We look after press lines for forges and build our own tooling. I need you to design an end-of-arm tool for a heavy robot at a forging press: a triple gripper that moves three hot forgings one die onward at once, and also sprays the dies. We'll build about six a year. The dies stand in a row at 460 mm pitch. The forgings are round, 170 to 185 mm across, up to 15 kg each and around 1,100 °C. They vary, so each must be gripped firmly whatever its neighbours measure. Leave at least 5 mm a side to get round them. The robot can add one g to gravity. Opening or closing should take under half a second, and the controls must know if a gripper is open or has closed on nothing.

At the first two stations, upper and lower dies need their whole faces wetted with water-based lubricant and the scale blown off. The third needs only a light wetting, top and bottom. We want to set the dose for each die separately, with no dripping between shots. The robot can make short extra stops for spraying.

The robot flange faces down: ISO 9409-1-160-6-M10. The wrist must stay at least 650 mm back from the die centres. Keep the tool under 180 kg empty, and within 1,450 mm long, 1,400 wide and 340 high. The cell gives you 6 bar air, pressurised lubricant, 24 V at 4 A and a fieldbus. On an emergency stop or lost air, the spray must shut and the grippers must keep hold. Expect heat, scale and wet mist. Our crews work on site with hand tools, so a worn finger should change in ten minutes and go back in the same place.

---

**What the forgings ask of the grip**

A 15 kg forging at one g on top of gravity pulls down with 15 × 9.81 × 2 = 294 N. Scale is slippery, so I take a friction of 0.1. The forgings are hot and up to 185 mm across, so the fingers are long, and their leverage costs force in the guides. These facts size the gripper.

One pair of long bars closing on all three forgings would be simple, but it would clamp the largest and leave the others loose. I use three separate grippers, each with two jaws sliding apart along the die row. An electric spindle would put a motor close to the forging, so I use air.

Each gripper body holds two opposed pistons of 70 mm bore with 20 mm rods. At 6 bar each closes with 0.6 × π/4 × (70² − 20²) = 2,120 N. The inserts sit 308.5 mm ahead of the cylinder axis, and each guide rod runs in two bushes 129 mm apart. With 0.08 friction in the bushes, 2,120 / (1 + 2 × 0.08 × 308.5/129) = 1,530 N reaches each insert. The insert's notch has flanks at 19°, so a smooth pair would hold 2 × 1,530 × 0.1 / cos 19° = 324 N. A 63 mm bore would hold only about 257 N and drop the forging. A 76 mm bore would leave 0.2 mm of metal beside the guide bushes; 70 mm leaves 3.2 mm. As 324 N is still a thin margin, five teeth, 1.8 mm deep, run across each notch to bite through the scale. They run level, so the forging can still slide into the notch. To hold twice the load they must bring the friction to 2 × 294 × cos 19° / (2 × 1,530) = 0.18.

Open, the inserts stand 202 mm apart, which leaves 8.5 mm a side round a 185 mm forging. A 170 mm forging is gripped after 23 mm of travel. The jaws have 30 mm, so closing on nothing looks different. Two inductive switches per gripper see the first 3 mm and the last 1 mm, and with a forging held neither is on.

Each jaw carries two 25 mm chromed rods on one diagonal, and the other jaw's rods use the other diagonal. Shutting, each pair passes through holes in the opposite jaw, so the long guide costs no width. The front rods have rack teeth, and a 24-tooth, module 2 pinion between them keeps the jaws central. If one jaw is blocked on opening, a piston's whole 2,310 N goes through the teeth. Over the 9.9 mm that really meshes, the flanks bear about 1,040 MPa, so the pinion's teeth are induction hardened. The piston rods float in their flanges, so the guides alone carry the finger's moment.

**Reaching the dies**

Straight fingers would need the grippers at 460 mm pitch, and a beam 190 mm longer. I set the grippers at y = −365, −65 and 365 mm and crank the fingers by 190, 30 and 0 mm, so the grips fall at −555, −95 and 365. The beam is then 1,028 mm long. The price is six different finger arms and a row that lies 95 mm to one side of the wrist.

The beam is a box of aluminium plates, 20 mm in front and 15 mm behind, on four bulkheads. In steel of the same thickness those two plates alone would add about 35 kg. Thinner steel would match the weight, but lose the depth for tapped holes and gripper seats. The box also keeps valves and fieldbus block away from the heat.

Mounting the flange over the beam would carry the wrist toward the press. A welded steel bracket puts it behind instead, 724 mm from the grip centres. I take 205 kg loaded, with its centre about 0.43 m ahead of the flange: 865 N m, or 1,730 N m at two g. The worst of the six M10 screws on their 160 mm circle then sees 2 × 1,730 / (6 × 0.08) = 7.2 kN, and 0.7 kN of direct pull: 7.9 kN in all, well inside the preload of about 25 kN that a class 8.8 M10 is tightened to. The screws go in from below, through holes in the deck.

**Spraying without dripping**

Plain liquid would leave over 0.1 litre in each spray chamber, and the lower one would drip on the die. I send a mist. Six mixing valves, one for each die face, meter lubricant into air at 2.5 bar. The air starts first and stops last, and so blows the lines empty.

For the first two stations a lance carries a round head, 216 mm across, with an upper and a lower chamber. Each has its own 22 mm feed pipe, a swirl orifice and twelve 1.6 mm holes. The orifice's three 4.5 mm holes have twice the area of the spray holes, so most of the pressure is left for the face plate. At the safety valve's 3 bar the plate is pushed with 0.3 × π/4 × 180² = 7.6 kN, or 480 N for each of its 16 M6 screws. Two 12 mm blow pipes flank each head, each with five jets up and five down. The third lance has a small block with a tip at each end.

The heads stand ahead of the finger tips, so the robot draws back and sideways to spray. With both heads over their dies, the nozzle is 89 mm off the third, which therefore needs a stop of its own.

**Making six a year**

Six tools need 18 gripper bodies, too few for casting patterns, so bodies, jaws and plates are milled. Bodies are 6061 and jaws 7075, both hard anodised against wear. The lances are 304 against the wet: laser-cut webs, bent pipe and turned fittings. Pipes that sit too close for a torch are brazed into their blocks before the frames are welded. Fingers are S355 with hardened 420 inserts. Welding pulls a plate out of true, so finger seats and the ends of their slots, lance flanges and bracket seats are machined afterwards.

The forgings warm the gripper bodies, so the hoses that end there are PTFE; the other air hoses inside the beam are PU. Each gripper has a bistable valve, which stays put when power goes, and a holding valve, which traps the grip's air. The stop circuit cuts the valve supply, and the spray valves spring shut. Without air the lubricant would run out as plain liquid, so the valve bank has a pressure switch in its spray-air inlet. Under 1.5 bar it breaks the spray valves' common return, and they shut too. Eight 20 mm hoses for mist and blow air run behind the beam, cut to length and held in rubber-lined clamps.

Assembly starts at the front plate: bulkheads, finished grippers, then the rear plate with its valves, the rail, manifolds and bracket. Fingers and lances come next, then the spray hoses and the top and end covers. On site, a finger hangs on one M16 bolt in an open slot and slides off outward once that is loose; between the first two grippers the jaws must be shut to make room. It seats on flats, and a single tooth sets its height; sideways the slot's end sets it, held against the bolt while that is tightened. A lance comes off with four screws and returns to two dowels. The top covers slide out endways under the lances once their screws and the end covers are off.

**Against the brief**

- Pitch, 460 mm: met. Forgings of 170 to 185 mm, each gripped alone: met, with 8.5 mm a side at the largest against the 5 mm asked.
- 15 kg at one g over gravity: to be tested on scaled forgings. Smooth inserts would hold 324 N against 294 N, a thin margin on an assumed friction. A hot forging that slips can hit someone, and a friction grip should have a factor of about two, so the inserts have teeth to bite through the scale. In that test, before release, they have to hold 2 × 294 = 588 N; they will mark the forgings, and I have yet to ask whether your parts may carry such marks.
- Under half a second: 30 mm at the intended 100 mm/s is 0.3 s; to be tested once the throttles are set.
- Open and closed-on-nothing signals: met. The open switch drops out while 8.5 − 3 = 5.5 mm a side are left, and a 170 mm forging stops the jaws 29 − 23 = 6 mm before the shut switch comes on.
- Wetting, blow-off and no dripping: to be tested on the dies. Separate doses: met, by six mixing valves.
- Flange: met, with six M10 screws on a 160 mm circle. Wrist 650 mm back: met, 724 mm.
- Size: met, 1,309 × 1,243 × 300 mm over regulator, screw heads and safety valve, within 1,450 × 1,400 × 340 mm.
- Mass under 180 kg: I budgeted 150 kg and the pieces add up nearer 160; met on that estimate, to be weighed. The robot's load chart must also accept the moment.
- Supplies: met. All nine spray-bank valves and six gripper coils together draw 9 × 0.17 + 6 × 0.13 = 2.3 A. The fieldbus block and six switches add 0.15 + 6 × 0.01 = 0.2 A, which makes 2.5 A of the 4 A.
- Hold on stop or lost air: provided for; how long the trapped air lasts is to be tested.
- Spray shut on a stop: met. On lost air: met, by the valve bank's pressure switch. It opens at 1.5 bar, 1 bar under the regulator's setting, and its 4 A contact breaks the nine valves' 9 × 0.17 = 1.5 A.
- Heat, scale and wet mist: to be tested at the press.
- Finger change in ten minutes: to be tested. Same place: met. The tooth sets the height. A slot 1 mm longer would leave the sideways position to the fitter's gauge, so the slot's end meets the bolt; that repeats to within the bolt's play in its thread, under 0.5 mm.

One weak spot remains. A forging stuck off centre in its die can put about 3.1 kN on one insert, since the racks add both pistons. Each guide rod's foot then sees about (3.1 × 308.5 − 2.12 × 40) / 2 = 436 N m, and starts to lift at its edge near 420. The robot must be taught to centre on the die, and the jaws may close only once the die's ejector has lifted the forging free, so that it can slide to the middle. This stays open, as I still need to hear from you whether all three dies have ejectors. If they don't, the rods' feet, now 26 mm wide, must be widened before release.

design.py (build123d, millimetres) builds the pieces and their assembly, and ends with product, the parts list, where each made piece names the folder of its shop programs. Its other words: bodies: what moves as one, the first standing still; joins: how the copies of a body hold; joints: a tree, each at 0 in the pose drawn; stops: copies that meet at the end of a range; couples: gears, screws, belts and cables; order: each copy with the way it comes from, and how far; show: about six seconds of the product at work; stands: false if it is held, hung or bolted down; mounted: what a wall, door or bench holds; part_of: the larger machine; carries: the load of its use; yearly: how many are made in a year; spec: the ratings, loads, sizes and flows of such a product; drives: what moves each axis; tools: tool points with their payload; harnesses: wires and cables with their ends, holds and runs, cut to length. Part 1 of 4:

FILE: design.py
"""Triple forging gripper with three die-spray lances, for the flange of a heavy robot."""
import math
from collections import namedtuple
from functools import cache

from build123d import *


FRONT, BACK, FAR, NEAR, UP, DOWN = (1, 0, 0), (-1, 0, 0), (0, 1, 0), (0, -1, 0), (0, 0, 1), (0, 0, -1)
BOTH = (-1, 1)
ON_FACE, UNDER_FACE = (Align.CENTER, Align.CENTER, Align.MIN), (Align.CENTER, Align.CENTER, Align.MAX)

# ---------------------------------------------------------------- threads and holes
G18, G14, G38, G12 = 9.728, 13.157, 16.662, 20.955  # ISO 228 pipe threads G1/8, G1/4, G3/8, G1/2
PITCH = {3: 0.5, 4: 0.7, 5: 0.8, 6: 1, 8: 1.25, 10: 1.5, 12: 1.75, 16: 2, G18: 0.907, G14: 1.337, G38: 1.337, G12: 1.814}
CLEARANCE = {3: 3.4, 4: 4.5, 5: 5.5, 6: 6.6, 8: 9, 10: 11, 12: 13.5}
COUNTERBORE = {5: 9.5, 6: 11, 8: 14.5, 10: 18, 12: 22}
LEAD_IN, EDGE_BREAK = 0.5, 0.3
SLOT_ROOM = (2, 0.04)  # of two dowels one places a piece, and the other, in a slot so much longer and wider, only squares it

Bore = namedtuple("Bore", "at way kind d depth through pitch sink")  # way: into the metal; sink: (diameter, depth) of a counterbore


def drilled(at, way, d, depth, through=True, sink=None):
    return Bore(at, way, "drill", d, depth, through, 0, sink)


def clear(at, way, screw, depth, sunk=0):
    return drilled(at, way, CLEARANCE[screw], depth, sink=(COUNTERBORE[screw], sunk) if sunk else None)


def tapped(at, way, d, depth, through=False, pitch=None):
    return Bore(at, way, "tap", d, depth, through, pitch or PITCH[d], None)


def reamed(at, way, d, depth, through=False):
    return Bore(at, way, "ream", d, depth, through, 0, None)


def mouth_d(hole):
    return hole.sink[0] if hole.sink else hole.d


def pilot(hole):
    """Diameter and full depth of the drill that starts a hole."""
    if hole.kind == "drill":
        return hole.d, hole.depth
    d = hole.d - (hole.pitch or 0.2)
    return round(d, 1) if d < 13 else round(d * 4) / 4, hole.depth + (0 if hole.through else 3 * hole.pitch or 1.5)


# ---------------------------------------------------------------- beam: origin in the middle of its lower front edge
LIFT = 7  # the lowest piece, the safety valve, reaches this far under the beam
BEAM_HALF, BEAM_DEPTH, BEAM_HEIGHT = 514, 215, 226
FRONT_T, REAR_T, REAR_HEIGHT, BULKHEAD_T = 20, 15, 218, 20
REAR_INSIDE = REAR_T - BEAM_DEPTH
BULKHEAD_Y = (-504, -194, 194, 504)
BULKHEAD_WINDOWS = ((-178, -116, 25, 185), (-104, -42, 25, 185))  # x and z; the strut between them takes the cable ties
FRONT_POCKETS = ((-490, -209), (-179, 179), (209, 490))  # in y
FRONT_POCKET_Z, FRONT_POCKET_DEPTH, FRONT_CHAMFER = (23, 100), 12, 3
SHEET_T, END_COVER_T, END_LIP = 1.5, 2, 12
TOP_COVER_FRONT, TOP_SEAM = -7, -12
COVER_BAR_Y, COVER_BAR = -22, (100, 40, 20)  # length, width, height
RAIL_FACE, RAIL_T, RAIL_TOP, FOOT_T = -126, 12, 293, 15
RAIL_BACK, FOOT_UNDER = RAIL_FACE - RAIL_T, BEAM_HEIGHT - FOOT_T
RAIL_SHOULDERS = (-447, 474)
RAIL_WINDOWS, RAIL_WINDOW_Z = ((-232, -19), (228, 263)), (237, 282)
RAIL_GUSSET_WINDOW = ((-490, 235), (-449, 235), (-449, 278))
DOWEL_SEAT, DOWEL_ROOM = 12, 9  # how deep the frame's dowels are pressed in, and the depth of the holes and slots that take their ends
GRIPPER_Y, GRIPPER_X, GRIPPER_Z = (-365, -65, 365), 56, 166.5
LANCE_Y, HEAD_X, HEAD_Z = (-350, 110, 390), 576, 190

# bracket and wrist adapter
BRACKET_BREAK = 0.5  # the edges of deck and back are broken further, as a thick plate's cut face strays
BACK_T, BACK_HALF, BACK_Z = 15, 160, (20, 168)
DECK_T, DECK_HALF, DECK_KNEE, DECK_END, DECK_END_HALF = 15, 125, -440, -530, 70
GUSSET_T, GUSSET_Y, GUSSET_LENGTH, GUSSET_HEIGHT = 10, 108, 200, 135
WRIST_X, ADAPTER_D, ADAPTER_H, ADAPTER_BORE = -360, 210, 45, 70
ADAPTER_GROOVE = (18, 2, 1.5)  # height, width, depth
WRIST_CIRCLE, WRIST_PILOT, WRIST_PILOT_H = 160, 99.97, 6  # mates with a robot flange ISO 9409-1-160-6-M10
DECK_BORE, DECK_PILOT, DECK_PILOT_H = 90, 89.95, 8
DECK_ACCESS = 19  # the robot's six screws and their key pass through the deck, and nothing hangs under them

# ---------------------------------------------------------------- gripper: origin in the middle of the cylinder's axis
STROKE = 30
BODY_BACK, BODY_FRONT, BODY_HALF, BODY_TOP = -61, 72, 75, 50.5
BODY_SEAT = (180, 106, -BODY_BACK - GRIPPER_X)  # its recess in the beam: width, height, depth
CYLINDER_D, MIDDLE_WALL = 70, 13  # the wall's half thickness
GUIDE_X, GUIDE_Z, GUIDE_D, GUIDE_PLAY, BUSH_D, BUSH_L = 40, 33.5, 25, 0.08, 28, 20  # the chrome takes up a quarter of the play
GUIDE_R, GUIDE_WAY, BUSH_SEAT = (GUIDE_D - GUIDE_PLAY) / 2, GUIDE_D + 1, BUSH_L + LEAD_IN  # the way: a hole that a guide rod only passes
ROD_LENGTH, ROD_SEAT, ROD_NECK = 210, 7, (25.8, 1)  # the neck: diameter at the foot, length
ROD_FOOT, ROD_FOOT_R, FOOT_PLAY = (26, 32), 6.5, 0.1  # an oblong foot takes the finger's moment and clocks the rack
FOOT_RELIEF = (14, 0.3)  # width, depth: the foot stands on two lands, and stays shut to 420 N m against the grip's 240
GUIDE_WASHER, SCREW_STRETCH = (13, 20, 2), 20  # the foot's screw runs free this far into the rod, so settling costs it little
ROD_D, ROD_PLAY = 20, 0.06  # the piston rod
ROD_SPIGOT, ROD_FLATS = 14, 12  # its end in the rod flange: diameter, and across the flats for a spanner
ROD_FLOAT, ROD_WASHER = (0.5, 0.2), (8.4, 21, 4)  # it floats in the flange, sideways and endways, so the guides alone carry the jaw
PISTON_D, PISTON_L, PISTON_NOSE, WALL_HOLE = 69.6, 20, (17, 11), 20  # the nose keeps the thread blind, so no air passes it
PISTON_LAND = (30, 1)  # it stops on this land: diameter, height
WALL_PORT = (-25, 12)  # the opening air enters both cylinders outside the land: x, diameter
PISTON_SEALS, WEAR_RING_AT, SEAL_GROOVE, WEAR_GROOVE = (5.5, 15.5), 10.5, (65, 3.6), (67, 3)  # grooves: diameter, width
COVER_HALF, COVER_T, COVER_SPIGOT, COVER_NOSE, COVER_CIRCLE = (60.5, 52), 10, (69.95, 8), (50, 4), 86  # it covers the body's whole end
COVER_BORE, ROD_BUSH, ROD_SEAL_AT, ROD_SEAL_GROOVE = 20.3, (23, 10), 1.5, (24.2, 3.15)
ROD_WIPER, GUIDE_WIPER = (28, 3.5, 5), (32, 5, 7)  # diameter, height of the case, height over the lip
GUIDE_WIPER_SEAT = GUIDE_WIPER[2] + 0.5
ROD_FLANGE_D, ROD_FLANGE_T, ROD_FLANGE_CIRCLE = 60, 8, 45
WASHER_ROOM = (ROD_WASHER[1] + 3, ROD_FLANGE_T + ROD_WASHER[2] + 1)  # in the jaw: diameter, depth
MODULE, TEETH, BACKLASH, PINION_W, PINION_L, PINION_HUB = 2, 24, 0.15, 12, 28.6, 28
HUB_ROOT_R = 1.2  # keeps the pinion from cracking at its hub in the quench
PINION_R, RACK_PITCH = MODULE * TEETH / 2, math.pi * MODULE
RACK_LINE, RACK_GAPS, RACK_FLAT = GUIDE_Z - PINION_R, range(-7, 3), (-50, 19)
GEAR_ROOM_D, GEAR_FLOOR, AXLE_D, AXLE_L, AXLE_SEAT = 54, 37, 12, 50, 19.5
AXLE_FOOT_D, AXLE_JOURNAL_D = AXLE_D + 0.01, AXLE_D - 0.03  # m6 in the body, f7 in the wrapped bushes of ISO 3547
PINION_BUSH, PINION_BUSH_FLANGE = (14, 12), (20, 1)  # diameter, length; the flanges are the thrust faces
PRESS = 0.03  # the seats of axle and dowels are reamed this much under size; bushes and wipers are sold this much over
GEAR_COVER_T, GEAR_COVER_HALF = 4, 37
GEAR_FACE = BODY_FRONT - GEAR_COVER_T
PINION_LIFT = (GEAR_FACE - GEAR_FLOOR - PINION_L) / 2
BUSH_PLAY = PINION_LIFT - PINION_BUSH_FLANGE[1]
JAW_BACK, JAW_FRONT, JAW_OUTER, JAW_INNER, JAW_T, JAW_TOP, JAW_ROOT_R = -55, 98, 146, 31, 24, 52.5, 4
JAW_WALL = 30  # the end wall that carries the rods
JAW_FACE = JAW_OUTER - JAW_WALL
HEEL, HEEL_NOTCH = 20, (24, 5)  # the switches see this much of the wall's back, beside a notch of that height and depth
PISTON_OUT = BODY_HALF - COVER_SPIGOT[1] - COVER_NOSE[1]  # the piston's outer face, with the jaw open
PISTON_ROD_L, PISTON_STUD = JAW_FACE - PISTON_OUT, (12, 17, PITCH[12])  # a stud: diameter, length, pitch
RACK_MIDDLE = JAW_FACE + ROD_SEAT
SERRATIONS, SERRATION_H, SERRATION_LAND = [15 * k for k in range(-3, 4)], 4, 0.5
KEY_PLAY, GROOVE_RELIEF = 0.05, 0.4  # a finger seats on the flats between the teeth; the tooth behind its arm keys it, and the other grooves are cut deeper
FINGER_GROOVES = [(SERRATIONS[:1], SERRATION_H + KEY_PLAY), (SERRATIONS[1:], SERRATION_H + GROOVE_RELIEF)]  # heights and depth
JAW_COVER, JAW_COVER_T = (-48, 73, -137, -58), 2  # x and y
JAW_GUARD, JAW_GUARD_T = (-54, 42, -146, -58), 5
BODY_COVER = (-55, 68, 0.3 - BODY_HALF, BODY_HALF - 0.3)
FINGER_T, FINGER_BOLT_Y, FINGER_SLOT = 16, 52, 17
FINGER_POCKET, FINGER_POCKET_DEPTH = (81, 142, -16, 45), 7  # y and z
ARM_ROOT, ARM_TIP, ARM_T, ARM_RIM, ARM_POCKET_DEPTH = JAW_FRONT + FINGER_T, 361, 22, 6, 4
INSERT_L, INSERT_W, INSERT_LAND, INSERT_NOTCH, INSERT_SCREWS = 105, 22, 18, 12, 40
TOOTH_PITCH, TOOTH_H, TOOTH_ROUND = 4, 1.8, 88.75  # level teeth bite through the scale; the grooves between them follow the round of a middling forging
GRIP_X, GRIP_HALF = ARM_TIP - INSERT_L / 2, 123
DIE_PITCH = 460
GRIP_OFFSET = [GRIPPER_Y[2] - (2 - k) * DIE_PITCH - y for k, y in enumerate(GRIPPER_Y)]  # the cranks bring the grips to the die pitch

Finger = namedtuple("Finger", "gripper side heel width inner_knee outer_knee hole_d first_hole hole_step holes screw")
FINGERS = (Finger(0, -1, [(131, -39, 12)], 40, 244, 178, 31, (151, -167), (18, -47), 4, 50),
           Finger(0, 1, [(124, 32, 8.5)], 33, 232, 252, 24, (171, 33), (20, -24), 4, 45),
           Finger(1, -1, [], 26, 250, 245, 20, (160, -115), (0, 0), 1, 35),
           Finger(1, 1, [], 26, 250, 252, 20, (160, 94), (0, 0), 1, 35),
           Finger(2, -1, [], 26, 250, 245, 20, (160, -105), (0, 0), 1, 35),
           Finger(2, 1, [], 26, 250, 245, 20, (160, 105), (0, 0), 1, 35))

# ---------------------------------------------------------------- lance: origin in the middle of the round head
FLANGE_T, FLANGE_HALF, FLANGE_UNDER = 12, 76, 38
FLANGE_BACK, LANCE_TOP = RAIL_FACE - HEAD_X, RAIL_TOP - HEAD_Z
ROOT = FLANGE_BACK + FLANGE_T
FLANGE_SCREWS = [(s * 66, z) for s in BOTH for z in (47, 92)]
FLANGE_DOWELS = [(s * 66, 70) for s in BOTH]
ARM_HALF, TOE_IN, WEB_T, WEB_TOP, WEB_H, WEB_KNEE = 50, 2, 4, 100, 32, 395
CRANK_TOP, CRANK_UNDER, CRANK_R = 537, 528, 50  # where the slope ends, along the web
LID_T, STIFFENER_L, STIFFENER_WINDOW, STRAP = 3, 198, (38, 162, 25), (338, 378)
FEED_D, FEED_WALL, FEED_Z, FEED_KNEES, FEED_R, SOCKET, PASSAGE = 22, 1.5, 87, (355, 542), 66, 6, 12
FEED_Y = ARM_HALF - WEB_T - FEED_D / 2
BLOCK_HALF = (32, 30)  # the feed block between the dishes
BLOCK_PORT_Y = round(FEED_Y + (ROOT + BLOCK_HALF[0]) * math.tan(math.radians(TOE_IN)), 1)
WEB_END = round((-ROOT - BLOCK_HALF[0]) / math.cos(math.radians(TOE_IN)), 1)
WELD_GAP = 0.1
BRAZE_PLAY, BRAZE_LAP = 0.1, 8  # at the blocks the pipes lie too close for a torch, and are brazed into reamed sockets
DISH_T, DISH_HOLE, DISH_D = 5, 56, 190  # the floor of a spray chamber
DISH_HUB = (80, 9)  # diameter, thickness: it keeps each shot from flexing the weld in the hole, a fillet 5 wide and 8 high
HEAD_D, HEAD_CIRCLE, HEAD_SCREWS, RING_BORE, RING_T, GASKET_T, FACE_T, TAB = 216, 200, 16, 180, 5, 1, 5, (115, 20)
RIM_WASHER, STRUT_D, STRUT_WALL, STRUT_SCREWS = (6.4, 12, 1.6), 8, 0.8, (3, 12)  # a strut stands between the rings on the tips of these rim screws
RING_Z = WEB_H / 2 + DISH_T
FACE_Z = RING_Z + RING_T + 0.85 * GASKET_T  # the screws squeeze the gasket by 15%
SPRAY_HOLE, SPRAY_RINGS = 1.6, ((82, 8), (45, 4))  # radius and count
# The lances carry a mist, never plain liquid: a mixing valve meters the lubricant into the spray air, which atomises it.
# The air starts first and stops last, and so blows hose, pipe and chamber empty after each shot.
SPRAY_BAR, RELIEF_BAR = 2.5, 3  # regulator and safety valve; a head with every hole blocked bears 4 bar
LOW_BAR = 1.5  # under this the valve bank's pressure switch shuts the spray, as without air the lubricant would run out plain
SWIRL_HOLE = 4.5  # twice the spray holes' area, so the mist keeps 2 bar for the face plate
ORIFICE_D, ORIFICE_H, ORIFICE_STUD, ORIFICE_BORE, SWIRL_Z = 20, 10, (12, 12, 1), 8, 6
BLOW_D, BLOW_WALL, BLOW_R, BLOW_Y, BLOW_Z, BLOW_HIGH, BLOW_LOW = 12, 1.5, 30, 46, 53, 56, 2
BLOW_JOG, BLOW_KNEES, BLOW_SWING, BLOW_WIDE, BLOW_END = (-528, -488), (424, 556), -80, 113, 78
JETS, JET_D, JET_L, JET_TIP = [3 + 32 * k for k in range(-2, 3)], 6, 20, (4.5, 4)  # the tip: diameter, length of its taper
JET_SPIGOT, JET_BORE, JET_MOUTH = (5, 1.5), 3, 1.5  # the mouth is the narrowest place, so the air leaves it at the speed of sound
CAP_D, CAP_T, CAP_PLUG = 13, 4, (8.9, 3)
UNION_L, UNION_SEAT = 32, 15
CLIP_T, CLIP_W, CLIP_EYE = 0.8, 12, 12
CLIP_STAND = BLOW_D / 2 + CLIP_T
CLIPS = ((0.8, -1), (0.14, 1))  # for each lance: how far down the slope, and whether its screw is under or over the pipe
MANIFOLD_T, MANIFOLD_GALLERY = 45, 29
MANIFOLD_FACE, MANIFOLD_UNDER = RAIL_BACK - HEAD_X, BEAM_HEIGHT - HEAD_Z
MANIFOLD_BACK = MANIFOLD_FACE - MANIFOLD_T
HOSE_D, HOSE_TAIL_L = 20, 36

# nozzle lance
NOZZLE_Y, BOX_END, BOX_END_HALF, BOX_T, BOX_H, BOX_BEND_R = 91, -358, 21, 3, 36, 4
BOX_KNEES = {-1: (-615, -432), 1: (-580, -445)}
NOZZLE_PIPE_D, NOZZLE_PIPE_Y, NOZZLE_PIPE_Z, NOZZLE_PIPE_R, NOZZLE_KNEES = 16, 8.5, 7, 40, (-352, -252)
SADDLE_X, SADDLE_H = BOX_END - 14, 10  # it holds both pipes in the mouth of the box
NOZZLE_PIPE_JOGS = {-1: (-620, -436), 1: (-578, -443)}
NOZZLE_FLATS, NOZZLE_H, NOZZLE_CROWN, TIP_FLATS, TIP_D, TIP_H, TIP_STUD = 36, 56, 14, 17, 20, 12, (12, 13, 1)
NOZZLE_CROWN_R, NOZZLE_RIM, RIB_H = 11, math.ceil(NOZZLE_FLATS / math.sqrt(2)), 18
TIP_HOLE, TIP_FAN = 1.2, (6, 35)  # one hole in the middle, and a ring of so many at this angle, spread the mist to a wide cone

# ---------------------------------------------------------------- controls inside the beam
VALVE_Z, VALVE_OUTLET, VALVE_HALF, VALVE_T, COIL_GLAND = 75, 9.5, 13.5, 18, (76, 27.5)
HOLDER_Z, HOLDER, HOLDER_OUTLETS, COLLAR = 160, (54, 40, 24), (9, -9), 8  # its outlets: open, shut
VENT_Z, VENT_D = -10, 16  # its exhaust button is pressed from behind the beam, through a hole
THROTTLE_Y, THROTTLE_WAY = 16, 12  # under each throttle a hole in the bottom cover lets the exhaust out and a screwdriver in
ELBOW_SWIVEL = 60  # each valve's supply elbow is swung this far off the rear plate, out of the screwdriver's way
FORK_L, FORK_HALF, FORK_STEM = 30, 7.5, 14  # shares the shutting air between the two cylinders
IO_AT, IO_BLOCK = (85, 150), (170, 66, 25)
IO_SOCKETS = [(-66 + 44 * g + 18 * c, 11 * r) for g in range(3) for r in (1, -1) for c in (0, 1)]  # per gripper: two switches, two coils
IO_MAINS = [(66, z) for z in (22, 0, -22)]  # power, bus, spray valves
FEED_THROUGHS = [(y, z) for y, z in ((290, 180), (262, 150), (234, 120))]
AIR_AT, AIR_OUTLETS = (262, 46), ((48, -1), (31, -1), (14, 1))  # the distributor's rings: height and way along y
SWITCH_LAPS = (3, 1)  # the jaw's heel covers a switch for so much of the stroke, open and shut; with a forging held, neither is on
SWITCH_Y = (JAW_OUTER - SWITCH_LAPS[0], JAW_OUTER - HEEL - STROKE + SWITCH_LAPS[1])
SWITCH_SIDE, SWITCH_L = (1, 1, -1), 45
FITTING_H, ELBOW_H, ELBOW_REACH = 21, 30, 23.5

# ---------------------------------------------------------------- spray valves and hoses
BANK, BANK_X, BANK_PITCH, BANK_FOOT = (76, 90, 120), -492, 38, (126, 6)  # the valves hang under the deck's tail; the foot: width, thickness
BANK_OUTLETS = [(-1, 1, 1), (-1, 1, 2), (-1, -1, 2), (1, -1, 1), (1, -1, 2), (1, 1, 2), (1, 1, 0), (1, -1, 0)]  # side, column and row of each hose
POST_FLATS, POST_L, POST_STUD = 19, 75, (10, 10, PITCH[10])  # a post holds each hose clamp off the frame
LONG_POST_L, LONG_POST_STUD = 140, (10, REAR_T, PITCH[10])  # it reaches from the beam toward the valves
CLAMP_BORE, PAIR_BORE = 40, 38  # a clamp squeezes three hoses, or the nozzle's two
CLAMP_W, CLAMP_T, CLAMP_LINER, CLAMP_EYE = 15, 1, 1.8, 28
REAR_POSTS = ((-438, 135), (-265, 75), (330, 160))  # y and z on the rear plate

Clamp = namedtuple("Clamp", "post_l bore along side")  # along: the hoses' heading through it; side: that of its screw
HOSE_CLAMPS = (Clamp(POST_L, CLAMP_BORE, DOWN, 1), Clamp(LONG_POST_L, CLAMP_BORE, (0, 0.98, 0.2), -1),
               Clamp(POST_L, CLAMP_BORE, (-0.55, 0, -0.83), -1), Clamp(LONG_POST_L, PAIR_BORE, (0, -0.7, -0.7), -1))
HOSE_KNOTS = (((-425, 200, 75), (-0.87, -0.35, -0.35)), ((-435, 210, 130), (-0.6, -0.8, 0)))  # where hoses part: place and heading
# For each lance: the holds of its bundle, from manifold to valves.
HOSE_WAYS = (("clamp 1", "clamp 2"), ("clamp 3", "knot 1"), ("clamp 4", "knot 2"))


def polar(diameter, count, first=0):
    turns = [math.radians(first + 360 * k / count) for k in range(count)]
    return [(diameter / 2 * math.cos(a), diameter / 2 * math.sin(a)) for a in turns]


def lance_ports(lance):
    """The passages through a lance's foot, as y and z: two for the lubricant's mist and, with a round head, two for blow air."""
    return [(s * FEED_Y, FEED_Z) for s in BOTH] + [(s * BLOW_Y, BLOW_Z) for s in BOTH if lance < 2]


# ---------------------------------------------------------------- hole patterns
BODY_SCREWS = [(s * 42, t * 11) for s in BOTH for t in BOTH]
BODY_DOWELS = [(s * 26, 0) for s in BOTH]  # the front plate has a slot for the far one
BODY_PORTS = [(-PISTON_OUT - 2, -12), (0, 0), (PISTON_OUT + 2, -12)]  # shut, open, shut
GEAR_COVER_SCREWS = [(s * 60, t * 14) for s in BOTH for t in BOTH]
BODY_COVER_SCREWS = [(57, -8), (-24, 8)]
JAW_SHEET_SCREWS = [(-14, -128), (22, -128)]
JAW_SPARE_HOLES = [(s * 18, -141) for s in BOTH]
GUIDES = [(s * GUIDE_X, t * GUIDE_Z) for s in BOTH for t in BOTH]
JAW_RODS = [(GUIDE_X, -GUIDE_Z), (-GUIDE_X, GUIDE_Z)]  # the rack rod, the plain rod
FRONT_SCREWS_Z, REAR_SCREWS_Z = ((13, 0), (168, 7), (197, 7)), (45, 112, 172)  # front: height and how deep the head is sunk
FOOT_SCREWS_X, BOTTOM_SCREWS_X = (-151, -186), (-155, -60)
RAIL_SCREWS = [(y, FOOT_UNDER + FOOT_T / 2) for y in (-470, -290, -100, 50, 260, 470)]
BULKHEAD_DOWELS_Z, FOOT_DOWEL_X = (65, 142), sum(FOOT_SCREWS_X) / 2  # front and rear plate have a slot for the lower dowel
RAIL_DOWELS = [(s * 430, FOOT_UNDER + FOOT_T / 2) for s in BOTH]  # the rail has a slot for the far one
END_SCREWS = [(-11, 208), (-11, 92), (-11, 24), (-207.5, 205), (-207.5, 92), (-207.5, 24)]
TOP_SCREWS_X = (-109, -32)
COVER_BAR_Z = BEAM_HEIGHT - SHEET_T - COVER_BAR[2] / 2
COVER_BAR_SCREWS = [(COVER_BAR_Y + s * 12, COVER_BAR_Z - 4) for s in BOTH]
BRACKET_SCREWS = [(s * 142, z) for s in BOTH for z in (35, 75, 115, 150)]
BRACKET_DOWELS = [(s * 142, 95) for s in BOTH]
MANIFOLD_SCREWS = [(MANIFOLD_FACE - 13, s * 18) for s in BOTH]
VALVE_SCREWS, HOLDER_SCREWS = [(s * 8, -9) for s in BOTH], [(s * 20, 14) for s in BOTH]
IO_SCREWS, BANK_SCREWS = [(s * 80, s * 11) for s in BOTH], [(s * 25, t * 55) for s in BOTH for t in BOTH]
DECK_SCREWS, ROBOT_SCREWS, DECK_DOWEL = polar(WRIST_CIRCLE, 6), polar(WRIST_CIRCLE, 6, 30), (0, 60)
HEAD_RIM = polar(HEAD_CIRCLE, HEAD_SCREWS, 180 / HEAD_SCREWS)
SWITCHES = [(g + s * y, GRIPPER_Z) for g, s in zip(GRIPPER_Y, SWITCH_SIDE) for y in SWITCH_Y]

FRONT_TO_BULKHEADS = [clear((0, y, z), BACK, 6, FRONT_T, sunk) for z, sunk in FRONT_SCREWS_Z for y in BULKHEAD_Y]
SEAT_X, SEAT_T = -BODY_SEAT[2], FRONT_T - BODY_SEAT[2]
FRONT_TO_BAR = [clear((SEAT_X, y, z), BACK, 6, SEAT_T, 7) for y, z in COVER_BAR_SCREWS]
FRONT_TO_BODIES = [clear((-FRONT_T, g + y, GRIPPER_Z + z), FRONT, 10, SEAT_T) for g in GRIPPER_Y for y, z in BODY_SCREWS]
FRONT_PLATE_HOLES = [*FRONT_TO_BULKHEADS, *FRONT_TO_BAR, *FRONT_TO_BODIES,
                     *[reamed((-FRONT_T, y, BULKHEAD_DOWELS_Z[1]), FRONT, 8, DOWEL_ROOM) for y in BULKHEAD_Y],
                     *[reamed((SEAT_X, g + y, GRIPPER_Z + z), BACK, 8, SEAT_T, True) for g in GRIPPER_Y for y, z in BODY_DOWELS[:1]],
                     *[drilled((SEAT_X, g + y, GRIPPER_Z + z), BACK, 22, SEAT_T) for g in GRIPPER_Y for y, z in BODY_PORTS],
                     *[tapped((-FRONT_T, y, z), FRONT, 8, FRONT_T, True, pitch=1) for y, z in SWITCHES],
                     *[tapped((x, s * BEAM_HALF, z), (0, -s, 0), 5, 11) for s in BOTH for x, z in END_SCREWS[:3]]]
REAR_TO_BULKHEADS = [clear((-BEAM_DEPTH, y, z), FRONT, 8, REAR_T) for y in BULKHEAD_Y for z in REAR_SCREWS_Z]
BRACKET_DOWEL_SEATS = [reamed((-BEAM_DEPTH, y, z), FRONT, 10 - PRESS, REAR_T, True) for y, z in BRACKET_DOWELS]
REAR_POST_HOLES = [tapped((-BEAM_DEPTH, y, z), FRONT, POST_STUD[0], REAR_T, True) for y, z in REAR_POSTS]
REAR_VENTS = [drilled((-BEAM_DEPTH, g, HOLDER_Z + VENT_Z), FRONT, VENT_D, REAR_T) for g in GRIPPER_Y]
REAR_PLATE_HOLES = [*REAR_TO_BULKHEADS, *BRACKET_DOWEL_SEATS, *REAR_POST_HOLES, *REAR_VENTS,
                    *[reamed((REAR_INSIDE, y, BULKHEAD_DOWELS_Z[1]), BACK, 8, DOWEL_ROOM) for y in BULKHEAD_Y],
                    *[tapped((-BEAM_DEPTH, y, z), FRONT, 10, REAR_T, True) for y, z in BRACKET_SCREWS],
                    *[tapped((REAR_INSIDE, g + y, VALVE_Z + z), BACK, 3, 9) for g in GRIPPER_Y for y, z in VALVE_SCREWS],
                    *[tapped((REAR_INSIDE, g + y, HOLDER_Z + z), BACK, 4, 9) for g in GRIPPER_Y for y, z in HOLDER_SCREWS],
                    *[tapped((REAR_INSIDE, IO_AT[0] + y, IO_AT[1] + z), BACK, 4, 10) for y, z in IO_SCREWS],
                    *[tapped((-BEAM_DEPTH, y, z), FRONT, 16, REAR_T, True, pitch=1.5) for y, z in FEED_THROUGHS],
                    tapped((-BEAM_DEPTH, *AIR_AT), FRONT, G14, REAR_T, True),
                    *[tapped((x, s * BEAM_HALF, z), (0, -s, 0), 5, 11) for s in BOTH for x, z in END_SCREWS[3:]]]
BULKHEAD_DOWELS = [*[reamed((x, 0, z), way, 8 - PRESS, DOWEL_SEAT) for x, way in ((-FRONT_T, BACK), (REAR_INSIDE, FRONT)) for z in BULKHEAD_DOWELS_Z],
                   reamed((FOOT_DOWEL_X, 0, FOOT_UNDER), DOWN, 8 - PRESS, DOWEL_SEAT)]
BULKHEAD_HOLES = [*BULKHEAD_DOWELS, *[tapped((-FRONT_T, 0, z), BACK, 6, 14) for z, _ in FRONT_SCREWS_Z],
                  *[tapped((REAR_INSIDE, 0, z), FRONT, 8, 24, True) for z in REAR_SCREWS_Z],
                  *[tapped((x, 0, FOOT_UNDER), DOWN, 8, 16) for x in FOOT_SCREWS_X],
                  *[tapped((x, 0, BEAM_HEIGHT - SHEET_T), DOWN, 5, 11) for x in TOP_SCREWS_X],
                  *[tapped((x, 0, 0), UP, 5, 11) for x in BOTTOM_SCREWS_X]]
COVER_BAR_HOLES = [*[tapped((-FRONT_T, y, z), BACK, 6, 14) for y, z in COVER_BAR_SCREWS],
                   *[tapped((x, COVER_BAR_Y, BEAM_HEIGHT - SHEET_T), DOWN, 5, 11) for x in TOP_SCREWS_X]]
FOOT_TO_BULKHEADS = [clear((x, y, BEAM_HEIGHT), DOWN, 8, FOOT_T, 8.5) for y in BULKHEAD_Y for x in FOOT_SCREWS_X]
RAIL_DOWEL_SEATS = [reamed((RAIL_BACK, y, z), BACK, 6 - PRESS, DOWEL_SEAT) for y, z in RAIL_DOWELS]
FOOT_HOLES = [*FOOT_TO_BULKHEADS, *RAIL_DOWEL_SEATS, *[reamed((FOOT_DOWEL_X, y, FOOT_UNDER), UP, 8, DOWEL_ROOM) for y in BULKHEAD_Y],
              *[tapped((HEAD_X + x, lance + y, BEAM_HEIGHT), DOWN, 8, FOOT_T, True) for lance in LANCE_Y for x, y in MANIFOLD_SCREWS],
              *[tapped((RAIL_BACK, y, z), BACK, 6, 15) for y, z in RAIL_SCREWS]]
RAIL_TO_FOOT = [clear((RAIL_FACE, y, z), BACK, 6, RAIL_T) for y, z in RAIL_SCREWS]
RAIL_PORTS = [drilled((x, lance + y, HEAD_Z + z), way, PASSAGE, RAIL_T, sink=(20.5, 1.5))
              for x, way in ((RAIL_BACK, FRONT), (RAIL_FACE, BACK)) for k, lance in enumerate(LANCE_Y) for y, z in lance_ports(k)]  # an O-ring seat in each face
RAIL_HOLES = [*RAIL_TO_FOOT, *RAIL_PORTS, reamed((RAIL_FACE, *RAIL_DOWELS[0]), BACK, 6, RAIL_T, True),
              *[clear((RAIL_FACE, lance + y, HEAD_Z + z), BACK, 8, RAIL_T) for lance in LANCE_Y for y, z in FLANGE_SCREWS],
              *[reamed((RAIL_FACE, lance + y, HEAD_Z + z), BACK, 8 - PRESS, RAIL_T, True) for lance in LANCE_Y for y, z in FLANGE_DOWELS],
              *[drilled((RAIL_FACE, LANCE_Y[0] - 84, HEAD_Z + z), BACK, 7, RAIL_T) for _, z in FLANGE_SCREWS[:2]]]
BACK_TO_BEAM = [clear((-BEAM_DEPTH - BACK_T, y, z), FRONT, 10, BACK_T) for y, z in BRACKET_SCREWS]
BRACKET_BACK_HOLES = [*[clear((-BEAM_DEPTH, y, z), BACK, 10, BACK_T) for y, z in BRACKET_SCREWS], *[reamed((-BEAM_DEPTH, y, z), BACK, 10, BACK_T, True) for y, z in BRACKET_DOWELS],
                      drilled((-BEAM_DEPTH, GRIPPER_Y[1], HOLDER_Z + VENT_Z), BACK, VENT_D, BACK_T)]
GUSSET_POST_HOLES = [tapped((-90, -43, s * GUSSET_T / 2), (0, 0, -s), POST_STUD[0], GUSSET_T, True) for s in (1, -1)]  # one hole, from either side; the far gusset carries the post
DECK_TO_ADAPTER = [clear((x, y, -DECK_T), UP, 12, DECK_T) for x, y in DECK_SCREWS]
DECK_ACCESS_HOLES = [drilled((x, y, -DECK_T), UP, DECK_ACCESS, DECK_T) for x, y in ROBOT_SCREWS]
DECK_HOLES = [*DECK_TO_ADAPTER, reamed((*DECK_DOWEL, -DECK_T), UP, 10, DECK_T, True), *DECK_ACCESS_HOLES,
              *[tapped((BANK_X - WRIST_X + x, y, -DECK_T), UP, 6, 9.5) for x, y in BANK_SCREWS]]
ADAPTER_HOLES = [*[tapped((x, y, 0), UP, 12, 23) for x, y in DECK_SCREWS],
                 *[clear((x, y, 0), UP, 10, ADAPTER_H, 20) for x, y in ROBOT_SCREWS],
                 reamed((*DECK_DOWEL, 0), UP, 10 - PRESS, 14), reamed((WRIST_CIRCLE / 2, 0, ADAPTER_H), DOWN, 10, 8)]
ADAPTER_MOUTHS = [clear((x, y, ADAPTER_H), DOWN, 10, ADAPTER_H) for x, y in ROBOT_SCREWS]  # the same holes, from the robot's side

GUIDE_BORES = [reamed((x, -BODY_HALF, z), FAR, GUIDE_WAY, 2 * BODY_HALF, True) for x, z in GUIDES]
# The two seats of a bore are in line within 0.01. Shoulder and cylinder cover shut each bush in, as heat eases its fit
BUSH_SEATS = [reamed((x, s * BODY_HALF, z), (0, -s, 0), BUSH_D, BUSH_SEAT, True) for s in BOTH for x, z in GUIDES]
BODY_HOLES = [*[tapped((x, s * BODY_HALF, z), (0, -s, 0), 5, 13) for s in BOTH for x, z in polar(COVER_CIRCLE, 4)],
              drilled((0, MIDDLE_WALL, 0), NEAR, WALL_HOLE, 2 * MIDDLE_WALL), drilled((WALL_PORT[0], MIDDLE_WALL, 0), NEAR, WALL_PORT[1], 2 * MIDDLE_WALL),
              *[tapped((BODY_BACK, y, z), FRONT, 10, 18) for y, z in BODY_SCREWS],
              *[reamed((BODY_BACK, y, z), FRONT, 8 - PRESS, 12) for y, z in BODY_DOWELS],
              *[tapped((BODY_BACK, y, z), FRONT, G18, 8) for y, z in BODY_PORTS],
              *[drilled((BODY_BACK, y, z), FRONT, *((4.5, 31) if y else (8, WALL_PORT[0] - BODY_BACK)), False) for y, z in BODY_PORTS],
              reamed((GEAR_FLOOR, 0, 0), BACK, AXLE_D - PRESS, AXLE_SEAT),
              *[tapped((GEAR_FACE, y, z), BACK, 5, 10) for y, z in GEAR_COVER_SCREWS],
              *[tapped((x, y, BODY_TOP), DOWN, 4, 8) for x, y in BODY_COVER_SCREWS]]
COVER_HOLES = [clear((x, y, COVER_T), DOWN, 5, COVER_T, 5) for x, y in polar(COVER_CIRCLE, 4)]
ROD_FLANGE_HOLES = [tapped((x, y, ROD_FLANGE_T), DOWN, 8, ROD_FLANGE_T, True) for x, y in polar(ROD_FLANGE_CIRCLE, 4)]
ROD_FLANGE_BORE, PISTON_ROD_END = ROD_SPIGOT + 2 * ROD_FLOAT[0], PISTON_ROD_L + ROD_FLANGE_T + ROD_FLOAT[1]
PINION_BORE = reamed((0, 0, PINION_L), DOWN, PINION_BUSH[0], PINION_L, True)
PISTON_HOLE = tapped((0, 0, PISTON_L), DOWN, PISTON_STUD[0], PISTON_STUD[1] + 3)
PISTON_ROD_HOLE = tapped((0, 0, PISTON_ROD_END), DOWN, 8, 19)
GUIDE_ROD_HOLES = [drilled((0, 0, 0), UP, 13, SCREW_STRETCH, False), tapped((0, 0, 0), UP, 12, SCREW_STRETCH + 22)]
JAW_TO_RODS = [clear((x, -JAW_OUTER, z), FAR, 12, JAW_WALL, 14) for x, z in JAW_RODS]
JAW_TO_FLANGE = [clear((x, -JAW_OUTER, z), FAR, 8, JAW_WALL - ROD_FLANGE_T, 9.8) for x, z in polar(ROD_FLANGE_CIRCLE, 4)]
JAW_HOLES = [*JAW_TO_RODS, *JAW_TO_FLANGE, drilled((0, -JAW_OUTER, 0), FAR, 19, JAW_WALL - ROD_FLANGE_T),
             *[drilled((x, -JAW_OUTER, -z), FAR, GUIDE_WAY, JAW_WALL) for x, z in JAW_RODS],  # the other jaw's rods pass here
             *[drilled((x, y, s * JAW_TOP), (0, 0, -s), 4, 5, False) for s in BOTH for x, y in JAW_SPARE_HOLES],
             tapped((JAW_FRONT, -FINGER_BOLT_Y, 0), BACK, 16, JAW_T, True),
             *[tapped((x, y, s * JAW_TOP), (0, 0, -s), 5, 10) for s in BOTH for x, y in JAW_SHEET_SCREWS]]
INSERT_HOLES = [tapped((s * INSERT_SCREWS, 0, ARM_T / 2), FAR, 8, 14) for s in BOTH]

FLANGE_TO_RAIL = [clear((ROOT, y, z), BACK, 8, FLANGE_T) for y, z in FLANGE_SCREWS]
MANIFOLD_TO_FOOT = [clear((x, y, LANCE_TOP), DOWN, 8, LANCE_TOP - MANIFOLD_UNDER, 9) for x, y in MANIFOLD_SCREWS]
MANIFOLD_PLUGS = [tapped((MANIFOLD_FACE - MANIFOLD_GALLERY, s * FLANGE_HALF, BLOW_Z), (0, -s, 0), G14, 14) for s in BOTH]
BLOCK_PORTS = [tapped((0, s * BLOCK_PORT_Y, -s * WEB_H / 2), (0, 0, s), ORIFICE_STUD[0], 14, pitch=ORIFICE_STUD[2]) for s in BOTH]  # the near pipe feeds the upper dish
FEED_BLOCK_HOLES = [*BLOCK_PORTS, *[drilled((-BLOCK_HALF[0], s * BLOCK_PORT_Y, 0), FRONT, PASSAGE, BLOCK_HALF[0] + 7, False) for s in BOTH]]
FEED_SOCKETS = [reamed(tuple(Vector(ROOT, s * FEED_Y) + way * (WEB_END - 1)), tuple(way), FEED_D + BRAZE_PLAY, BRAZE_LAP + 1.5)
                for s in BOTH for way in [Vector(FRONT).rotate(Axis.Z, -s * TOE_IN)]]  # each in line with its pipe
SWIRL_HOLES = [drilled(tuple(Vector(ORIFICE_D / 2, 1.5, SWIRL_Z).rotate(Axis.Z, a)), tuple(Vector(BACK).rotate(Axis.Z, a)), SWIRL_HOLE, 9, False) for a in (0, 120, 240)]
SPRAY_HOLES = [drilled((x, y, FACE_T), DOWN, SPRAY_HOLE, FACE_T) for r, count in SPRAY_RINGS for x, y in polar(2 * r, count, 22.5)]
JET_HOLES = [drilled((0, 0, -JET_SPIGOT[1]), UP, JET_BORE, JET_SPIGOT[1] + JET_L - JET_TIP[1], False), drilled((0, 0, JET_L), DOWN, JET_MOUTH, JET_TIP[1])]
NOZZLE_SEATS = [tapped((0, 0, s * NOZZLE_H / 2), (0, 0, -s), TIP_STUD[0], 15, pitch=TIP_STUD[2]) for s in BOTH]
NOZZLE_MOUTHS = [(s * NOZZLE_PIPE_Y, -NOZZLE_FLATS / 2, -s * NOZZLE_PIPE_Z) for s in BOTH]
NOZZLE_INLETS = [hole for at in NOZZLE_MOUTHS for hole in (reamed(at, FAR, NOZZLE_PIPE_D + BRAZE_PLAY, SOCKET), drilled(at, FAR, PASSAGE, 22, False))]
FLANGE_DOWEL_HOLE = reamed((FLANGE_BACK, *FLANGE_DOWELS[0]), FRONT, 8.02, FLANGE_T, True)


def flange_holes(lance):
    socket = (FEED_D + 0.5 if lance < 2 else NOZZLE_PIPE_D + 0.25, SOCKET)
    return [*FLANGE_TO_RAIL, *[drilled((ROOT, y, z), BACK, PASSAGE, FLANGE_T, sink=socket) for y, z in lance_ports(lance)[:2]],
            *[tapped((ROOT, y, z), BACK, G14, FLANGE_T, True) for y, z in lance_ports(lance)[2:]]]


def manifold_inlets(lance):
    return [tapped((MANIFOLD_BACK, y, z), FRONT, G38, 10) for y, z in lance_ports(lance)[:2] + [(0, BLOW_Z)] * (lance < 2)]


def manifold_holes(lance):
    holes = [*MANIFOLD_TO_FOOT, *manifold_inlets(lance), *[tapped((MANIFOLD_FACE, y, z), BACK, 8, 17) for y, z in FLANGE_SCREWS],
             *[drilled((MANIFOLD_FACE, y, z), BACK, PASSAGE, MANIFOLD_T - 10) for y, z in lance_ports(lance)[:2]]]
    if lance < 2:  # a plugged gallery runs right through, and shares the blow air between the two pipes
        holes += [*MANIFOLD_PLUGS, *[drilled(plug.at, plug.way, pilot(plug)[0], FLANGE_HALF) for plug in MANIFOLD_PLUGS],
                  drilled((MANIFOLD_BACK, 0, BLOW_Z), FRONT, 15.25, 23, False),
                  *[drilled((MANIFOLD_FACE, y, z), BACK, 8, MANIFOLD_GALLERY, False) for y, z in lance_ports(lance)[2:]]]
    return holes


def finger_face(finger):
    """The y of the face that carries a finger's insert."""
    return GRIP_OFFSET[finger.gripper] + finger.side * GRIP_HALF


def arm_screw_holes(finger):
    return [clear((GRIP_X + s * INSERT_SCREWS, finger_face(finger) + finger.side * finger.width, ARM_T / 2), (0, -finger.side, 0), 8, finger.width) for s in BOTH]


# ---------------------------------------------------------------- features that many pieces share
@cache
def hole_shape(hole):
    """What a hole takes out, along +z from its mouth; a blind one ends in the drill's point."""
    d, depth = pilot(hole)
    r, lead = hole.d / 2, LEAD_IN * (hole.kind == "ream")
    mouth = [(hole.sink[0] / 2, 0), (hole.sink[0] / 2, hole.sink[1]), (r, hole.sink[1])] if hole.sink else [(r + lead, 0), (r, lead)]
    floor = [(0, depth)] if hole.through else [(d / 2, hole.depth), (d / 2, depth), (0, depth + 0.3 * d)]
    with BuildPart() as shape:
        revolve(half_section(list(dict.fromkeys([(0, 0), *mouth, (r, hole.depth), *floor]))), Axis.Z)
    return shape.part


def cut_holes(holes):
    kinds = {}
    for hole in holes:
        kinds.setdefault(hole._replace(at=None, way=None), []).append(Plane(hole.at, z_dir=hole.way))
    for kind, mouths in kinds.items():
        shape = hole_shape(kind)
        with Locations(*mouths):
            add(shape, mode=Mode.SUBTRACT)


def break_mouths(holes):
    """Chamfers the mouths of holes that lie open."""
    for hole in holes:
        with Locations(Plane(hole.at, z_dir=hole.way)):
            Cone(mouth_d(hole) / 2 + EDGE_BREAK, mouth_d(hole) / 2 - EDGE_BREAK, 2 * EDGE_BREAK, align=ON_FACE, mode=Mode.SUBTRACT)


def outline(corners, plane=Plane.XY):
    """A sketch through corners (u, v), or (u, v, radius) where the corner is rounded."""
    points = [c[:2] for c in corners]
    if sum(a[0] * b[1] - a[1] * b[0] for a, b in zip(points, points[1:] + points[:1])) < 0:
        points.reverse()
    with BuildSketch(plane) as sketch:
        Polygon(*points, align=None)
        for corner in corners:
            if len(corner) == 3 and corner[2]:
                fillet(sketch.vertices().sort_by_distance((*corner[:2], 0))[0], corner[2])
    return sketch.sketch


def oblong(u0, u1, v0, v1, radius=0, plane=Plane.XY):
    return outline([(u0, v0, radius), (u1, v0, radius), (u1, v1, radius), (u0, v1, radius)], plane)

def half_section(points):
    """The section of a round piece, as radius and height."""
    return outline(points, Plane.XZ)


def across(x):
    """The plane square to the lances at x; its own axes are y and z."""
    return Plane.YZ.offset(x)


def pierce(points, d, plane=Plane.XY):
    with Locations(plane):
        with Locations(*points):
            Cylinder(d / 2, 200, mode=Mode.SUBTRACT)


def dowel_slot(x, at, d, angle=0):
    with BuildSketch(across(x)) as slot:
        with Locations(at):
            SlotOverall(d + SLOT_ROOM[0], d + SLOT_ROOM[1], rotation=angle)
    return slot.sketch


def cut_slots(slots, way, depth):
    """Sinks each slot into the metal, with a lead-in."""
    for slot in slots:
        extrude(slot, amount=depth, dir=way, mode=Mode.SUBTRACT)
        chamfer(edges(Select.LAST).group_by(Axis((0, 0, 0), way))[0], LEAD_IN)


def break_edges(axis, size=EDGE_BREAK):
    """Chamfers the rims of a plate's two outer faces."""
    levels = faces().filter_by(axis).group_by(axis)
    chamfer([edge for side in (*levels[0], *levels[-1]) for edge in side.edges()], size)


def hexagon(flats, height, start=0):
    with BuildSketch(Plane.XY.offset(start)) as sketch:
        RegularPolygon(flats / 2, 6, major_radius=False)
    extrude(sketch.sketch, amount=height)


def groove(middle, size, rim):
    """The corners of a groove (diameter, width) in a face of diameter rim, rising."""
    low, high = middle - size[1] / 2, middle + size[1] / 2
    return [(rim / 2, low), (size[0] / 2, low), (size[0] / 2, high), (rim / 2, high)]


def bent_tube(points, d, wall, radius):
    with BuildPart() as tube:
        with BuildLine() as path:
            FilletPolyline(*points, radius=radius)
        with BuildSketch(Plane(points[0], z_dir=Vector(points[1]) - Vector(points[0]))):
            Circle(d / 2)
            Circle(d / 2 - wall, mode=Mode.SUBTRACT)
        sweep(path=path.wire())
    return tube.part


# ---------------------------------------------------------------- beam
def front_pockets():
    """Each pocket of the front face with its depth: three that lighten it, three that seat the grippers."""
    width, height, depth = BODY_SEAT
    return ([(oblong(*span, *FRONT_POCKET_Z, 6.5, across(0)), FRONT_POCKET_DEPTH) for span in FRONT_POCKETS]
            + [(oblong(y - width / 2, y + width / 2, GRIPPER_Z - height / 2, GRIPPER_Z + height / 2, 6.5, across(0)), depth) for y in GRIPPER_Y])


def bulkhead_slots(x):
    return [dowel_slot(x, (y, BULKHEAD_DOWELS_Z[0]), 8, 90) for y in BULKHEAD_Y]


def body_slots():
    return [dowel_slot(SEAT_X, (g + y, GRIPPER_Z + z), 8) for g in GRIPPER_Y for y, z in BODY_DOWELS[1:]]


def make_front_plate():
    ledge = BEAM_HEIGHT - SHEET_T
    with BuildPart() as plate:
        extrude(outline([(0, 0), (0, BEAM_HEIGHT - FRONT_CHAMFER), (-FRONT_CHAMFER, BEAM_HEIGHT), (TOP_COVER_FRONT, BEAM_HEIGHT),
                         (TOP_COVER_FRONT, ledge), (-FRONT_T, ledge), (-FRONT_T, 0)], Plane.XZ), amount=BEAM_HALF, both=True)
        for pocket, depth in front_pockets():
            extrude(pocket, amount=-depth, mode=Mode.SUBTRACT)
        inside, *_, front = plate.faces().sort_by(Axis.X)
        lip = plate.edges().group_by(Axis.Z)[-1].sort_by(Axis.X)[0]
        chamfer([*front.edges().sort_by(Axis.Z)[:-1], *inside.edges(), lip], EDGE_BREAK)
        cut_slots(bulkhead_slots(-FRONT_T), FRONT, DOWEL_ROOM)
        cut_slots(body_slots(), BACK, SEAT_T)
        cut_holes(FRONT_PLATE_HOLES)
    return plate.part


def make_rear_plate():
    with BuildPart() as plate:
        extrude(oblong(-BEAM_HALF, BEAM_HALF, 0, REAR_HEIGHT, 0, across(-BEAM_DEPTH)), amount=REAR_T)
        break_edges(Axis.X)
        cut_slots(bulkhead_slots(REAR_INSIDE), BACK, DOWEL_ROOM)
        cut_holes(REAR_PLATE_HOLES)
        break_mouths(REAR_VENTS)
    return plate.part


def bulkhead_outline():
    top = BEAM_HEIGHT - SHEET_T
    return outline([(-FRONT_T, 0), (-FRONT_T, top), (RAIL_FACE + 9, top), (RAIL_FACE + 9, FOOT_UNDER, 8.5), (REAR_INSIDE, FOOT_UNDER), (REAR_INSIDE, 0)], Plane.XZ)


def bulkhead_windows():
    return [oblong(*window, 15, Plane.XZ) for window in BULKHEAD_WINDOWS]


def make_bulkhead():
    with BuildPart() as bulkhead:
        extrude(bulkhead_outline(), amount=BULKHEAD_T / 2, both=True)
        for window in bulkhead_windows():
            extrude(window, amount=BULKHEAD_T, both=True, mode=Mode.SUBTRACT)
        cut_holes(BULKHEAD_HOLES)
    return bulkhead.part


def make_cover_bar():
    with BuildPart() as bar:
        with Locations((-FRONT_T - COVER_BAR[0] / 2, COVER_BAR_Y, COVER_BAR_Z)):
            Box(*COVER_BAR)
        cut_holes(COVER_BAR_HOLES)
    return bar.part


def make_rail_foot():
    with BuildPart() as foot:
        extrude(oblong(REAR_INSIDE, RAIL_BACK, -BEAM_HALF, BEAM_HALF, 0, Plane.XY.offset(FOOT_UNDER)), amount=FOOT_T)
        chamfer(foot.edges().group_by(Axis.Z)[-1], EDGE_BREAK)
        cut_holes(FOOT_HOLES)
        break_mouths(FOOT_TO_BULKHEADS)
    return foot.part


def rail_outline():
    toe = BEAM_HEIGHT - 2
    return outline([(-BEAM_HALF, FOOT_UNDER), (BEAM_HALF, FOOT_UNDER), (BEAM_HALF, toe), (RAIL_SHOULDERS[1], RAIL_TOP, 10),
                    (RAIL_SHOULDERS[0], RAIL_TOP, 10), (-BEAM_HALF, toe)], across(RAIL_FACE))


def rail_windows():
    return [*[oblong(*span, *RAIL_WINDOW_Z, 5.5, across(RAIL_FACE)) for span in RAIL_WINDOWS],
            outline([(*corner, 3.2) for corner in RAIL_GUSSET_WINDOW], across(RAIL_FACE))]


def rail_slot():
    return dowel_slot(RAIL_FACE, RAIL_DOWELS[1], 6)


def make_lance_rail():
    with BuildPart() as rail:
        extrude(rail_outline(), amount=-RAIL_T)
        for window in rail_windows():
            extrude(window, amount=-RAIL_T, mode=Mode.SUBTRACT)
        break_edges(Axis.X)
        cut_slots([rail_slot()], BACK, RAIL_T)
        cut_holes(RAIL_HOLES)
    return rail.part


def top_cover(y0, y1, screws_y):
    with BuildPart() as cover:
        extrude(oblong(RAIL_FACE + 0.3, TOP_COVER_FRONT - 0.3, y0, y1, 1), amount=SHEET_T)
        break_edges(Axis.Z)
        pierce([(x, screws_y) for x in TOP_SCREWS_X], CLEARANCE[5])
    return cover.part


def make_near_top_cover():
    return top_cover(END_COVER_T + 0.5 - BEAM_HALF, TOP_SEAM - 0.3, COVER_BAR_Y)


def make_far_top_cover():
    return top_cover(TOP_SEAM + 0.3, BEAM_HALF - END_COVER_T - 0.5, BULKHEAD_Y[2])


def make_bottom_cover():
    with BuildPart() as cover:
        extrude(oblong(2 - BEAM_DEPTH, -2, 0.5 - BEAM_HALF, BEAM_HALF - 0.5, 2), amount=SHEET_T)
        pierce([(REAR_INSIDE + VALVE_T / 2, g + s * THROTTLE_Y) for g in GRIPPER_Y for s in BOTH], THROTTLE_WAY)
        break_edges(Axis.Z)
        pierce([(x, y) for y in BULKHEAD_Y for x in BOTTOM_SCREWS_X], CLEARANCE[5])
    return cover.part


END_LIP_X = (RAIL_FACE + 3, TOP_COVER_FRONT - 2)
END_COVER_TOP = BEAM_HEIGHT - END_COVER_T  # where its lip starts to bend


def end_cover_corners(lip=0):
    """The end cover's wall, as x and z, with reliefs beside the lip, which adds its flat length."""
    (x0, x1), top, low = END_LIP_X, BEAM_HEIGHT, END_COVER_TOP - 2
    return [(0, 0, 2), (0, top - FRONT_CHAMFER), (-FRONT_CHAMFER, top), (x1 + 2, top), (x1 + 2, low), (x1, low), (x1, END_COVER_TOP + lip), (x0, END_COVER_TOP + lip),
            (x0, low), (x0 - 2, low), (x0 - 2, top), (REAR_INSIDE, top), (-BEAM_DEPTH, REAR_HEIGHT), (-BEAM_DEPTH, 0, 2)]


def end_cover(side):
    t = END_COVER_T
    with BuildPart() as cover:
        extrude(outline(end_cover_corners(), Plane.XZ), amount=-side * t)
        with BuildSketch(across(END_LIP_X[0])):  # the lip holds the top cover's end down
            with Locations((-side * t, END_COVER_TOP)):
                Circle(2 * t)
                Circle(t, mode=Mode.SUBTRACT)
            with Locations((0, BEAM_HEIGHT)):
                Rectangle(2 * t, 2 * t, mode=Mode.INTERSECT)
            with Locations((-side * (END_LIP + t) / 2, BEAM_HEIGHT + t / 2)):
                Rectangle(END_LIP - t, t)
        extrude(amount=END_LIP_X[1] - END_LIP_X[0])
        pierce(END_SCREWS, CLEARANCE[5], Plane.XZ)
    return cover.part


def make_near_end_cover():
    return end_cover(-1)


def make_far_end_cover():
    return end_cover(1)


def back_outline():
    return oblong(-BACK_HALF, BACK_HALF, *BACK_Z, 8, across(-BEAM_DEPTH))


def make_bracket_back():
    with BuildPart() as back:
        extrude(back_outline(), amount=-BACK_T)
        break_edges(Axis.X, BRACKET_BREAK)
        cut_holes(BRACKET_BACK_HOLES)
    return back.part


def deck_outline():
    half = [(-BEAM_DEPTH - 5 - WRIST_X, DECK_HALF, 3), (DECK_KNEE - WRIST_X, DECK_HALF, 10), (DECK_END - WRIST_X, DECK_END_HALF, 3)]
    return outline(half + [(x, -y, r) for x, y, r in reversed(half)])


def make_bracket_deck():
    with BuildPart() as deck:
        extrude(deck_outline(), amount=-DECK_T)
        break_edges(Axis.Z, BRACKET_BREAK)
        pierce([(0, 0)], DECK_BORE)
        chamfer(deck.edges(Select.LAST).sort_by(Axis.Z)[0], EDGE_BREAK)
        cut_holes(DECK_HOLES)
        break_mouths(DECK_ACCESS_HOLES)
    return deck.part


def make_bracket_gusset():
    with BuildPart() as gusset:
        extrude(outline([(-10, 0), (-GUSSET_LENGTH, 0), (-GUSSET_LENGTH, -15), (-15, -GUSSET_HEIGHT), (0, -GUSSET_HEIGHT), (0, -10)]), amount=GUSSET_T / 2, both=True)
        cut_holes(GUSSET_POST_HOLES[:1])
    return gusset.part


def adapter_section():
    r, bore, top = ADAPTER_D / 2, ADAPTER_BORE / 2, ADAPTER_H + WRIST_PILOT_H
    return [(bore, -DECK_PILOT_H), (DECK_PILOT / 2 - 1, -DECK_PILOT_H), (DECK_PILOT / 2, 1 - DECK_PILOT_H), (DECK_PILOT / 2, 0), (r - 1, 0), (r, 1),
            *groove(ADAPTER_GROOVE[0], (ADAPTER_D - 2 * ADAPTER_GROOVE[2], ADAPTER_GROOVE[1]), ADAPTER_D),
            (r, ADAPTER_H - 2), (r - 2, ADAPTER_H), (WRIST_PILOT / 2, ADAPTER_H), (WRIST_PILOT / 2, top - 1), (WRIST_PILOT / 2 - 1, top), (bore, top)]


def make_wrist_adapter():
    with BuildPart() as adapter:
        revolve(half_section(adapter_section()), Axis.Z)
        rims = adapter.edges().filter_by(GeomType.CIRCLE).group_by(SortBy.RADIUS)
        chamfer([*rims[0], *rims[-1].sort_by(Axis.Z)[1:-1]], EDGE_BREAK)  # the mouths of the bore and the lips of the groove
        cut_holes(ADAPTER_HOLES)
        break_mouths(ADAPTER_MOUTHS)
    return adapter.part


def post_hole(length):
    return tapped((0, 0, length), DOWN, 6, 14)


def clamp_post(length, stud):
    with BuildPart() as post:
        hexagon(POST_FLATS, length)
        revolve(half_section([(0, -stud[1]), *stud_section(*stud), (0, 0)]), Axis.Z)
        cut_holes([post_hole(length)])
    return post.part


def make_clamp_post():
    return clamp_post(POST_L, POST_STUD)


def make_long_clamp_post():
    return clamp_post(LONG_POST_L, LONG_POST_STUD)


# ---------------------------------------------------------------- gripper
def make_gripper_body():
    r = CYLINDER_D / 2
    with BuildPart() as body:
        extrude(oblong(BODY_BACK, BODY_FRONT, -BODY_HALF, BODY_HALF), amount=BODY_TOP, both=True)
        extrude(oblong(GEAR_FACE, BODY_FRONT, -BODY_HALF, BODY_HALF), amount=GEAR_COVER_HALF, both=True, mode=Mode.SUBTRACT)
        for s in BOTH:  # the two cylinders, with a lead-in for the seals
            revolve(outline([(0, s * MIDDLE_WALL), (r, s * MIDDLE_WALL), (r, s * (BODY_HALF - 1)), (r + 1, s * BODY_HALF), (0, s * BODY_HALF)]), Axis.Y, mode=Mode.SUBTRACT)
        with Locations(across(GEAR_FLOOR)):
            Cylinder(GEAR_ROOM_D / 2, GEAR_FACE - GEAR_FLOOR, align=ON_FACE, mode=Mode.SUBTRACT)
        cut_holes([*BUSH_SEATS, *GUIDE_BORES, *BODY_HOLES])
    return body.part


def cover_section():
    """Nose and spigot, up to the plate."""
    (spigot, length), (nose, nose_l) = COVER_SPIGOT, COVER_NOSE
    return [(nose / 2, -length - nose_l), (nose / 2, -length), (spigot / 2 - LEAD_IN, -length), (spigot / 2, LEAD_IN - length), *groove(-length / 2, SEAL_GROOVE, spigot), (spigot / 2, 0)]
